## Background
Laboratories that run immunoassays in large numbers need a white, high-binding 384-well plate. The inside of each well holds the assay's protein. The plate is filled by pipette or dispenser, sealed or covered, washed several times, tapped dry, read from above in a luminometer and thrown away.

## Goals
- Each well holds at least 125 µl to the brim.
- The wells bind at least 350 ng of IgG per cm².
- A bright well adds no more than 0.1% of its signal to a neighbour's reading.
- Adhesive film closes every well separately. A roller as wide as the well field presses it on with 20 N; the plate sags no more than 0.2 mm.
- Plates stack on their own kind no more than 1 mm off centre, without touching the film below. They also seat on any top within the outline limits given here.
- The user can see and feel which end holds column 1.
- Works cost is at most €1.50 per plate, ready to bag, without tooling.

## Constraints
- Volume: 500,000 a year.
- Footprint (ANSI/SLAS 1): 127.76 × 85.48 mm, ±0.25, corners R1.6 to 4.8.
- Flange (ANSI/SLAS 3): 2.41 ±0.38 mm high, at least 1.27 mm wide. On our instruments this height must hold along the short sides and the outer 45 mm at both ends of each long side. Between those it may rise to 7 mm.
- Top (ANSI/SLAS 2): 14.35 ±0.25 mm high, outline 122.5 to 124.5 × 80.5 to 82.3 mm. A lid's skirt reaches 6.5 mm down from the top.
- Wells (ANSI/SLAS 4): 24 × 16 at 4.5 mm, A1 centred 12.13 mm from the left edge and 8.99 mm from the back, ±0.25.
- The underside of the wells stays at least 1 mm off the bench.
- Robot pads at least 15 mm wide, centred 10 mm above the bench, squeeze the long sides with up to 20 N.
- Mass: at most 70 g.
- Use: −20 to 60 °C, with aqueous buffers, dilute acid and a brief bleach wipe; no solvents.

# The design

The forces here are small. The room is what is tight: the standards fix the footprint, the height and the 4.5 mm pitch, so I can only choose how each pitch divides between liquid and wall, and how 14.35 mm of height divides between well, floor and clearance.

### Getting 125 µl out of a 4.5 mm pitch

I want the wells to be moulded, so they need taper to come off their cores. I take 2° a side. With a depth of 11.35 mm, a 3.9 mm square mouth narrows to 3.11 mm at the floor. The volume is 11.35/3 × (15.21 + 9.66 + 12.12) = 140 µl, or about 138 µl after the corner radii. A round well of 3.9 mm diameter would hold π/4 of 140, or 110 µl, and fails. A 3.7 mm square mouth gives 124 µl before any radii and fails too. So the wells are square, with 3.9 mm mouths.

The price is a wall only 0.6 mm thick at the top, where light can cross most easily. It thickens to 1.39 mm at the root. White pigment throughout the material must reflect the light back up; reading is from above, so the floor can be opaque as well. A 0.3 mm radius in the corners and round the floor lets wash liquid drain.

The floor is 1.4 mm thick, to match the wall roots. That leaves 14.35 − 11.35 − 1.4 = 1.6 mm under the wells.

### One moulding, and which plastic

A well grid with a separate floor sheet would allow straighter walls, but it needs a second tool and 384 leak-tight joints. At €1.50 I don't want to make and inspect those. One moulding has no joint to leak.

The plastic has to hold protein and keep its size. Polypropylene adsorbs protein poorly, and at about 1.5% shrinkage the length moves 1.9 mm, which is hard to hold within ±0.25. A cyclic olefin holds size well, but at an assumed €15/kg, 61 g costs about €0.90 before moulding starts. Medical polystyrene shrinks about 0.5%, costs a fraction of that, and suits the temperatures and liquids in the brief. I choose it in white.

Bare polystyrene binds only moderately, so the open wells get a short cold plasma treatment in argon with 1% oxygen. It changes no dimension, but it rules out release agent in the mould. I buy the treatment in.

### The edge round the well block

If the plate were solid out to the skirt, it would gain about 18 cm³, or 19 g, and weigh some 80 g. It would also have 8 mm sections at the ends that sink and cool slowly. So I hang the well block from a 1.1 mm deck, inside a 1.1 mm skirt that is hollow below. The skirt measures 124.2 × 81.8 mm where it meets the flange, and 1° of draft brings it to 123.8 × 81.4 mm at the top. Both sizes are inside the lid's limits.

The deck lies 0.5 mm below the wall tops and catches drips. The wall tops and a border about 1 mm wide share one plane for the film. A rim 0.8 mm wide runs round the deck at the same height. The two corners at the column 1 end, A1 and P1, are chamfered by 6.7 mm, so both eye and finger find that end. A shallow marking field lies beyond column 24.

Twelve L-shaped ribs, 0.8 mm thick at the deck, stand at 27 mm spacing in line with well walls. Their webs are 5 mm deep and back the skirt against a grip.

### Stacking on a narrow rim

A recess 1.3 mm deep inside the flange drops over the rim of the plate below. The wells' underside is at 1.6 mm, so it passes 0.3 mm above the lower wall tops, which leaves room for a film.

The flange wall is 1.1 mm thick, so the bare recess is 125.56 × 83.28 mm and would let a plate wander 1.3 mm into a corner. Eight tapered lugs stand out 0.35 mm and narrow the recess to 124.86 × 82.58 mm. That leaves about 0.55 mm of play a side lengthwise and 0.6 mm across, and still clears the largest permitted top, 124.5 × 82.3 mm.

With the plate pushed aside by that much, the shoulder overlaps the rim by only about 0.3 mm, and the rim's edge is rounded there. So each rib runs on down the skirt as a leg 1.5 mm wide, ending level with the shoulder, and the legs carry the plate.

### Filling it and getting it out

At 500,000 a year and an assumed 30 s cycle, one cavity runs about 4,200 hours, so a single-cavity injection mould is enough. It has two halves and no slides, parted at the foot of the flange. That asks for draft everywhere: 1° outside, 2° in the wells, 0.5° on ribs.

A sprue under the middle would shorten the flow, but its stub would have to be cut back to less than the 0.3 mm stacking gap. I gate from the rear edge instead. Midway along each long side the flange rises into a step 22 mm long and 6.1 mm high, 1.75 mm below a fitted lid. The foot of the rear step takes a fan gate of 18 × 1 mm. For 58 cm³ in 1 s, the shear rate is 6 × 58,000/(18 × 1²) = 19,000 /s, which polystyrene tolerates.

Behind the gate the step's wall is 1.4 mm thick. Three flow leaders, 1.4 mm thick at the deck and 1.2 mm at their feet, run from it to the well block. Without them the thick block would be packed only through the 1.1 mm deck and the thinner ribs, which freeze first.

The plate shrinks onto 384 cores, so the ejectors must push among the wells. A plain wall crossing has room for a pin of about 1.1 mm. I put a 1.6 mm round pad at every second crossing in each direction, 96 in all, which doubles the area under each pin. Each pad bulges into one corner of its four wells. Fourteen more ejectors push on the rim, where their marks are sunk 0.05 mm so that nothing stands proud.

Nothing is assembled. A robot takes the plate out, a hot knife parts the gate, and the plate cools flat. It is then cleared of static, inspected, plasma-treated and bagged, and samples from each lot are tested for binding.

### Check against the brief

**Wells.** Volume is met at about 138 µl. Pitch and A1 position are met at nominal. Binding is to be tested: the plasma recipe is unproven in wells this narrow and deep, so I release each lot only at 400 ng/cm² or more. Crosstalk is to be tested, with the 0.6 mm wall tops as the weak place.

**Film load.** The worst case is the roller over the end border. The deck there spans 6.1 mm. I take 60 mm of its width, all at the marking field's 0.95 mm. Stress is (20 × 6.1/2)/(60 × 0.95²/6) = 6.8 MPa and the deck gives about 0.03 mm. Carried at its ends alone, the block (I about 4,300 mm⁴) would bend 20 × 122³/(48 × 3,000 × 4,300) = 0.06 mm. Sag is met at under 0.1 mm. Separate sealing is served by the single plane; the film's hold is to be tested.

**Grip.** Suppose the skirt hangs from the deck alone, with no help from ribs or step. Then 20 N acts 2.75 mm below the deck's underside on a 15 mm strip: 55/(15 × 1.1²/6) = 18 MPa, against about 40 MPa for sound polystyrene. Met there; the knit lines in the front deck are weaker, and their strength under this grip must be shown before release.

**Stacking.** Centring is met: play is about 0.6 mm at most along either axis, and a plate pushed into a corner sits √(0.55² + 0.6²) = 0.8 mm off. This sets the skirt's size: one 0.4 mm smaller in length and width would let the plate sit √(0.75² + 0.8²) = 1.1 mm off. Longer lugs would cure that too, but they would eat into the 0.14 mm a side left round the largest permitted top. That top fits, and the smallest still rests on the legs. On flat plates a film thinner than 0.3 mm stays untouched; warp eats into that gap, so it is to be tested.

**Outside.** Footprint and height are met at nominal, with R3.2 corners. The gate mark may stand 0.1 mm proud, which uses up part of the width tolerance. The flange is 2.41 mm high except at the steps, which start 52.9 mm from the ends and stay under 7 mm. Its ledge is 1.74 mm wide at the narrowest, 1.34 mm of it flat between roundings of 0.2 mm; roundings of 0.3 mm would leave 1.15 mm, short of the 1.27 mm asked for. The top outline and the lid's reach are met. The wells clear the bench by 1.6 mm.

**Mass.** Met at 61 g (58 cm³ × 1.05 g/cm³). The pigment share isn't settled; 10% by weight would bring it to about 66 g, and about 17% would reach the limit.

**Column 1 end, temperature and liquids.** Met: the 6.7 mm chamfers mark the end. Polystyrene softens only near 90 °C, against 60 °C in use, stays glassy down to −20 °C, and withstands water, dilute acid and a brief bleach wipe.

**Cost.** Not costed: resin, machine time, the bought-in plasma, inspection and lot tests still have to be priced against the €1.50. The single moulding, polystyrene, the mould without slides and the knife-cut gate serve it.

Some weak spots remain. The wall crossings are 2.2 mm thick at the root and set the cooling time; coring them would take steel pins of about 0.8 mm. The flow leaders may leave a slight sink on the rear skirt, and filling from the rear puts knit lines in the front deck. The steps meet the skirt and the ledge in sharp inner corners, where a hard knock could start a crack. That stays open: the model has no radius there yet, and it needs one before release.

design.py (build123d, millimetres) builds the pieces and their assembly, and ends with product, the parts list, where each made piece names the folder of its shop programs. Its other words: bodies: what moves as one, the first standing still; order: each copy with the way it comes from, and how far; carries: the load of its use; yearly: how many are made in a year; spec: the ratings, loads, sizes and flows of such a product.

FILE: design.py
"""384-well white high-binding assay plate: one moulding. Well A1 is at the back left."""
from math import radians, tan

from build123d import *


# Flange: ANSI/SLAS 1 footprint and ANSI/SLAS 3 short flange, which sit in an SBS nest
LENGTH, WIDTH, CORNER_R = 127.76, 85.48, 3.2
FLANGE_H = 2.41
STEP_L, STEP_H, STEP_R = 22, 6.1, 0.8
EDGE_R = 0.3
LEDGE_R = 0.2  # keeps 1.34 of the flange's ledge flat

# Body: ANSI/SLAS 2 height; an SBS lid goes over it
HEIGHT = 14.35
BODY_L, BODY_W, BODY_R = 124.2, 81.8, 1.4  # where it stands on the flange
CHAMFER = 6.7  # at A1 and P1
DRAFT = 1
WALL = 1.1  # skirt, deck and flange

# Deck
RIM_W, RIM_R = 0.8, 0.15
DECK_DROP, DECK_R = 0.5, 1.5
FIELD_X, FIELD_L, FIELD_W, FIELD_DEPTH = 58.6, 26, 3.6, 0.15
MARK_D, MARK_DEPTH = 1.8, 0.05  # ejector marks, sunk in the rim
MARKS_SIDE, MARKS_LEFT, MARKS_RIGHT = (18, 45), (9, 19), (19,)  # each way from the middle

# Wells: ANSI/SLAS 4; the centred grid puts A1 12.13 from the left edge and 8.99 from the back
COLUMNS, ROWS, PITCH = 24, 16, 4.5
MOUTH, WELL_R = 3.9, 0.3  # the same radius round the floor, so that it drains
WELL_DEPTH, WELL_TAPER, FLOOR = 11.35, 2, 1.4  # 138 microlitres when full; walls 1.4 at their roots
BLOCK_L, BLOCK_W, BLOCK_R = 109.5, 73.5, 0.5
PAD_D, PAD_DRAFT = 1.6, 0.5  # ejector seats, flush with the sealing plane

# Underside
RECESS_H = 1.3  # takes the rim of the plate below in a stack
LUG_X, LUG_Y, LUG_R, LUG_TIP_R = 50, 28, 0.65, 0.4  # locate that rim
LUG_OUT = 0.35  # from the recess wall: leaves 124.86 x 82.58 for the SBS top of any make
HOLLOW_R = 0.5
SIDE_RIBS, END_RIBS, RIB_PITCH = 4, 2, 6 * PITCH  # in line with well walls
RIB_T, RIB_H, RIB_DRAFT = 0.8, 5, 0.5  # the web under the deck
LEG_W = 1.5  # each rib runs on down the skirt and widens the stacking shoulder
FEEDS, FEED_T = 3, FLOOR  # flow leaders from the gate on the rear step to the well block

PAD_COLUMNS, PAD_ROWS, PAD_PITCH = COLUMNS // 2, ROWS // 2, 2 * PITCH
DECK_Z = HEIGHT - DECK_DROP
CEILING_Z = DECK_Z - WALL
BOTTOM_Z = HEIGHT - WELL_DEPTH - FLOOR
BLOCK_H = CEILING_Z - BOTTOM_Z
RECESS_L, RECESS_W = LENGTH - 2 * WALL, WIDTH - 2 * WALL
LUG_SUNK = LUG_R - LUG_OUT
RIM_INSET = (HEIGHT - FLANGE_H) * tan(radians(DRAFT)) + RIM_W / 2
ON_BASE = (Align.CENTER, Align.CENTER, Align.MIN)


def level(z):
    return Plane.XY.offset(z)


def edges_at(builder, z):
    return builder.edges().filter_by_position(Axis.Z, z - 0.01, z + 0.01)


def body_plan(z, inset, radius):
    """The chamfered outline of the skirt at height z, set in by inset."""
    with BuildSketch() as plan:
        Rectangle(BODY_L, BODY_W)
        chamfer(plan.vertices().group_by(Axis.X)[0], CHAMFER)
        offset(amount=-inset - (z - FLANGE_H) * tan(radians(DRAFT)), kind=Kind.INTERSECTION)
        fillet(plan.vertices(), radius)
    return plan.sketch


def downward(plan, z, depth, taper):
    """A plan extruded down from height z with draft."""
    with BuildPart() as prism:
        extrude(plan, amount=depth, dir=(0, 0, 1), taper=taper)
    return prism.part.mirror(level(z / 2))


def four_wells():
    """The room of four wells round one ejector pad, standing on their floors."""
    with BuildSketch() as mouths:
        with GridLocations(PITCH, PITCH, 2, 2):
            Rectangle(MOUTH, MOUTH)
    tapers = downward(mouths.sketch, WELL_DEPTH, WELL_DEPTH, WELL_TAPER)
    with BuildPart() as floors:
        add(tapers)
        fillet(edges_at(floors, 0), WELL_R)
    with BuildPart() as wells:
        add(tapers)
        fillet(wells.edges().group_by(Axis.Z)[1], WELL_R)
        add(floors.part, mode=Mode.INTERSECT)  # floor and corner radii meet in mitres
        pad_foot_r = PAD_D / 2 + WELL_DEPTH * tan(radians(PAD_DRAFT))
        Cone(pad_foot_r, PAD_D / 2, WELL_DEPTH, align=ON_BASE, mode=Mode.SUBTRACT)
    return wells.part


def ribs():
    """L-shaped ribs that back the skirt against a grip, and the flow leaders that fill and pack the well block."""
    with BuildSketch() as sides:
        with GridLocations(RIB_PITCH, 0, SIDE_RIBS, 1):
            Rectangle(RIB_T, BODY_W - WALL)
    with BuildSketch() as ends:
        with GridLocations(0, RIB_PITCH, 1, END_RIBS):
            Rectangle(BODY_L - WALL, RIB_T)
    with BuildSketch() as feeds:
        with Locations((0, WIDTH / 2 - WALL / 2)):
            with GridLocations(PITCH, 0, FEEDS, 1):
                Rectangle(FEED_T, WIDTH / 2, align=(Align.CENTER, Align.MAX))
    with BuildPart() as webs:
        for plan in (sides, ends):
            add(downward(plan.sketch, CEILING_Z, CEILING_Z - RECESS_H, RIB_DRAFT))
        with BuildSketch():
            add(body_plan(0, WALL + LEG_W, HOLLOW_R))
        extrude(amount=CEILING_Z - RIB_H, taper=DRAFT, mode=Mode.SUBTRACT)
        add(downward(feeds.sketch, CEILING_Z, BLOCK_H, RIB_DRAFT))
    return webs.part


def make_plate():
    with BuildPart() as steps:
        with BuildSketch():
            Rectangle(STEP_L, WIDTH)
        extrude(amount=STEP_H, taper=DRAFT)
        fillet(edges_at(steps, STEP_H).filter_by(Axis.Y), STEP_R)
        fillet(edges_at(steps, STEP_H).filter_by(Axis.X), EDGE_R)

    with BuildPart() as plate:
        # Flange and body
        with BuildSketch():
            RectangleRounded(LENGTH, WIDTH, CORNER_R)
        extrude(amount=FLANGE_H, taper=DRAFT)
        with BuildSketch(level(FLANGE_H)):
            add(body_plan(FLANGE_H, 0, BODY_R))
        extrude(amount=HEIGHT - FLANGE_H, taper=DRAFT)
        fillet(edges_at(plate, FLANGE_H), LEDGE_R)
        fillet(edges_at(plate, HEIGHT), RIM_R)

        add(steps.part)
        outside = plate.part

        # Deck, sunk between the rim and the grid's border, and its marking field
        add(downward(body_plan(HEIGHT, RIM_W, DECK_R), HEIGHT, DECK_DROP, DRAFT), mode=Mode.SUBTRACT)
        with BuildSketch(level(DECK_Z)) as block:
            RectangleRounded(BLOCK_L, BLOCK_W, BLOCK_R)
        extrude(amount=DECK_DROP, taper=DRAFT)
        with BuildSketch(mode=Mode.PRIVATE) as field:
            with Locations((FIELD_X, 0)):
                Rectangle(FIELD_W, FIELD_L)
        add(downward(field.sketch, DECK_Z, FIELD_DEPTH, DRAFT), mode=Mode.SUBTRACT)

        # Ejector marks round the rim
        rim_x, rim_y = BODY_L / 2 - RIM_INSET, BODY_W / 2 - RIM_INSET
        marks = [(x * way, y) for x in MARKS_SIDE for y in (-rim_y, rim_y) for way in (-1, 1)]
        marks += [(x, y * way) for x, ys in ((-rim_x, MARKS_LEFT), (rim_x, MARKS_RIGHT)) for y in ys for way in (-1, 1)]
        with BuildSketch(level(HEIGHT)):
            with Locations(marks):
                Circle(MARK_D / 2)
        extrude(amount=-MARK_DEPTH, mode=Mode.SUBTRACT)

        # Stacking recess, cored steps and hollow
        with BuildSketch():
            RectangleRounded(RECESS_L, RECESS_W, CORNER_R - WALL)
        extrude(amount=RECESS_H, taper=DRAFT, mode=Mode.SUBTRACT)
        with BuildSketch():
            Rectangle(STEP_L - 2 * WALL, RECESS_W)
        extrude(amount=STEP_H - WALL, taper=DRAFT, mode=Mode.SUBTRACT)
        with BuildSketch():
            add(body_plan(0, WALL, HOLLOW_R))
        extrude(amount=CEILING_Z, taper=DRAFT, mode=Mode.SUBTRACT)

        # Centring lugs with a lead-in, two near each corner
        with GridLocations(2 * LUG_X, RECESS_W + 2 * LUG_SUNK, 2, 2):
            Cone(LUG_TIP_R, LUG_R, RECESS_H, align=ON_BASE)
        with GridLocations(RECESS_L + 2 * LUG_SUNK, 2 * LUG_Y, 2, 2):
            Cone(LUG_TIP_R, LUG_R, RECESS_H, align=ON_BASE)

        # Well block, whose sides follow the wells
        add(downward(block.sketch_local, CEILING_Z, BLOCK_H, WELL_TAPER))

        # The rear step's wall, thickened behind the gate
        with BuildSketch(mode=Mode.PRIVATE) as pad:
            with Locations((0, WIDTH / 2)):
                Rectangle(STEP_L - WALL, 2 * FEED_T)
        add(outside & extrude(pad.sketch, amount=STEP_H - WALL, taper=-DRAFT, mode=Mode.PRIVATE))

        # Ribs and flow leaders, rounded at their roots
        add(outside & ribs())
        roots = plate.edges(Select.NEW)
        fillet(roots + (edges_at(plate, CEILING_Z) - roots), EDGE_R)

        # Wells
        wells = four_wells()
        with Locations((0, 0, HEIGHT - WELL_DEPTH)):
            with GridLocations(PAD_PITCH, PAD_PITCH, PAD_COLUMNS, PAD_ROWS):
                add(wells, mode=Mode.SUBTRACT)
    return plate.part


if __name__ == "__main__":
    assembly = Compound(children=[
        Location((0, 0, 0)) * make_plate(),  # Plate-1
    ])

GRAMS = 61
WEIGHT = round(GRAMS * 9.81 / 1000, 2)
SKIRT_AT = [0, -BODY_W / 2, (STEP_H + HEIGHT) / 2]
TOP_AT = [0, 0, HEIGHT]
FILM_EDGE_AT = [BLOCK_L / 2, 0, HEIGHT]
A1_AT = [-(COLUMNS - 1) * PITCH / 2, (ROWS - 1) * PITCH / 2, HEIGHT]

# The high-binding surface: every plate goes to a contract treater between moulding and bagging
BINDING = {
    "treatment": "cold plasma in the open wells, bought in",
    "gas": "argon with 1% oxygen", "torr": 0.235, "watts": 66, "seconds": 12,
    "lot_release": {"surface_oxygen_percent": [2.5, 3], "least_ng_IgG_per_cm2": 400},
}

product = {
    "name": "384-well white high-binding ELISA plate",
    "yearly": 500000,
    # White-pigmented polystyrene
    "pieces": {"Plate": {"folder": "plate", "material": "PS medical", "finish": "white plastic"}},
    "bodies": {"plate": ["Plate-1"]},
    "order": [{"put": ["Plate-1"]}],
    "carries": [{"on": ["Plate-1"], "newtons": 20}],  # sealing film pressed on
    "spec": {
        "size": [LENGTH, WIDTH, HEIGHT],
        "grams": GRAMS,
        "mates": [["Plate-1", "SBS plate"], ["Plate-1", "SBS top"], ["Plate-1", "wells 384"]],
        "wetted": ["Plate-1"],
        "surface": BINDING,
        "meets": ["water"],  # aqueous buffers and reagents
        "range_c": [-20, 60],
        "acts": [
            {"act": "plate grip", "mate": "gripper", "from": 0, "to": 1, "grip": "Plate-1", "at": SKIRT_AT,
             "by": ["finger pads on the skirt"], "curve": [[0, 0], [0.5, 4], [1, 10]], "source": "usual for plate grippers"},
            {"act": "lift", "mate": "bench", "from": 0, "to": 30, "grip": "Plate-1", "at": SKIRT_AT,
             "by": ["weight"], "curve": [[0, WEIGHT], [30, WEIGHT]], "source": "worked"},
            {"act": "fill a well", "mate": "pipette tip", "from": 0, "to": 9, "grip": "Plate-1", "at": A1_AT, "hold": "Plate-1",
             "by": ["nothing: the tip hangs clear of walls and floor"], "curve": [[0, 0], [9, 0]], "source": "worked"},
            {"act": "plate lid", "mate": "SBS lid", "from": 0, "to": 6.5, "grip": "Plate-1", "at": TOP_AT, "hold": "Plate-1",
             "by": ["the lid's weight"], "curve": [[0, 0.2], [6.5, 0.2]], "source": "worked"},
            {"act": "seal press", "mate": "sealing film", "from": 0, "to": 0.1, "grip": "Plate-1", "at": TOP_AT, "hold": "Plate-1",
             "by": ["adhesive"], "curve": [[0, 0], [0.1, 20]], "source": "usual for plate films"},
            {"act": "seal peel", "mate": "sealing film", "from": 0, "to": BLOCK_L, "grip": "Plate-1", "at": FILM_EDGE_AT, "hold": "Plate-1",
             "by": ["adhesive"], "curve": [[0, 0], [1, 12], [PITCH, 7], [BLOCK_L - PITCH, 7], [BLOCK_L - 1, 12], [BLOCK_L, 0]],
             "source": "usual for plate films"},
            # The curve is the downward tap alone, after the plate has been turned over
            {"act": "invert and tap dry", "mate": "absorbent paper", "from": 0, "to": 30, "grip": "Plate-1", "at": SKIRT_AT,
             "by": ["weight", "the paper pad"], "curve": [[0, -WEIGHT], [29, -WEIGHT], [30, 5]], "source": "weight worked, knock estimated"},
            {"act": "plate in nest", "mate": "SBS nest", "from": 0, "to": 5, "grip": "Plate-1", "at": SKIRT_AT,
             "by": ["weight", "the nest's spring on the flange"], "curve": [[0, -WEIGHT], [5 - FLANGE_H, -WEIGHT], [3, 2], [5, 2]],
             "source": "weight worked, spring estimated"},
        ],
    },
}
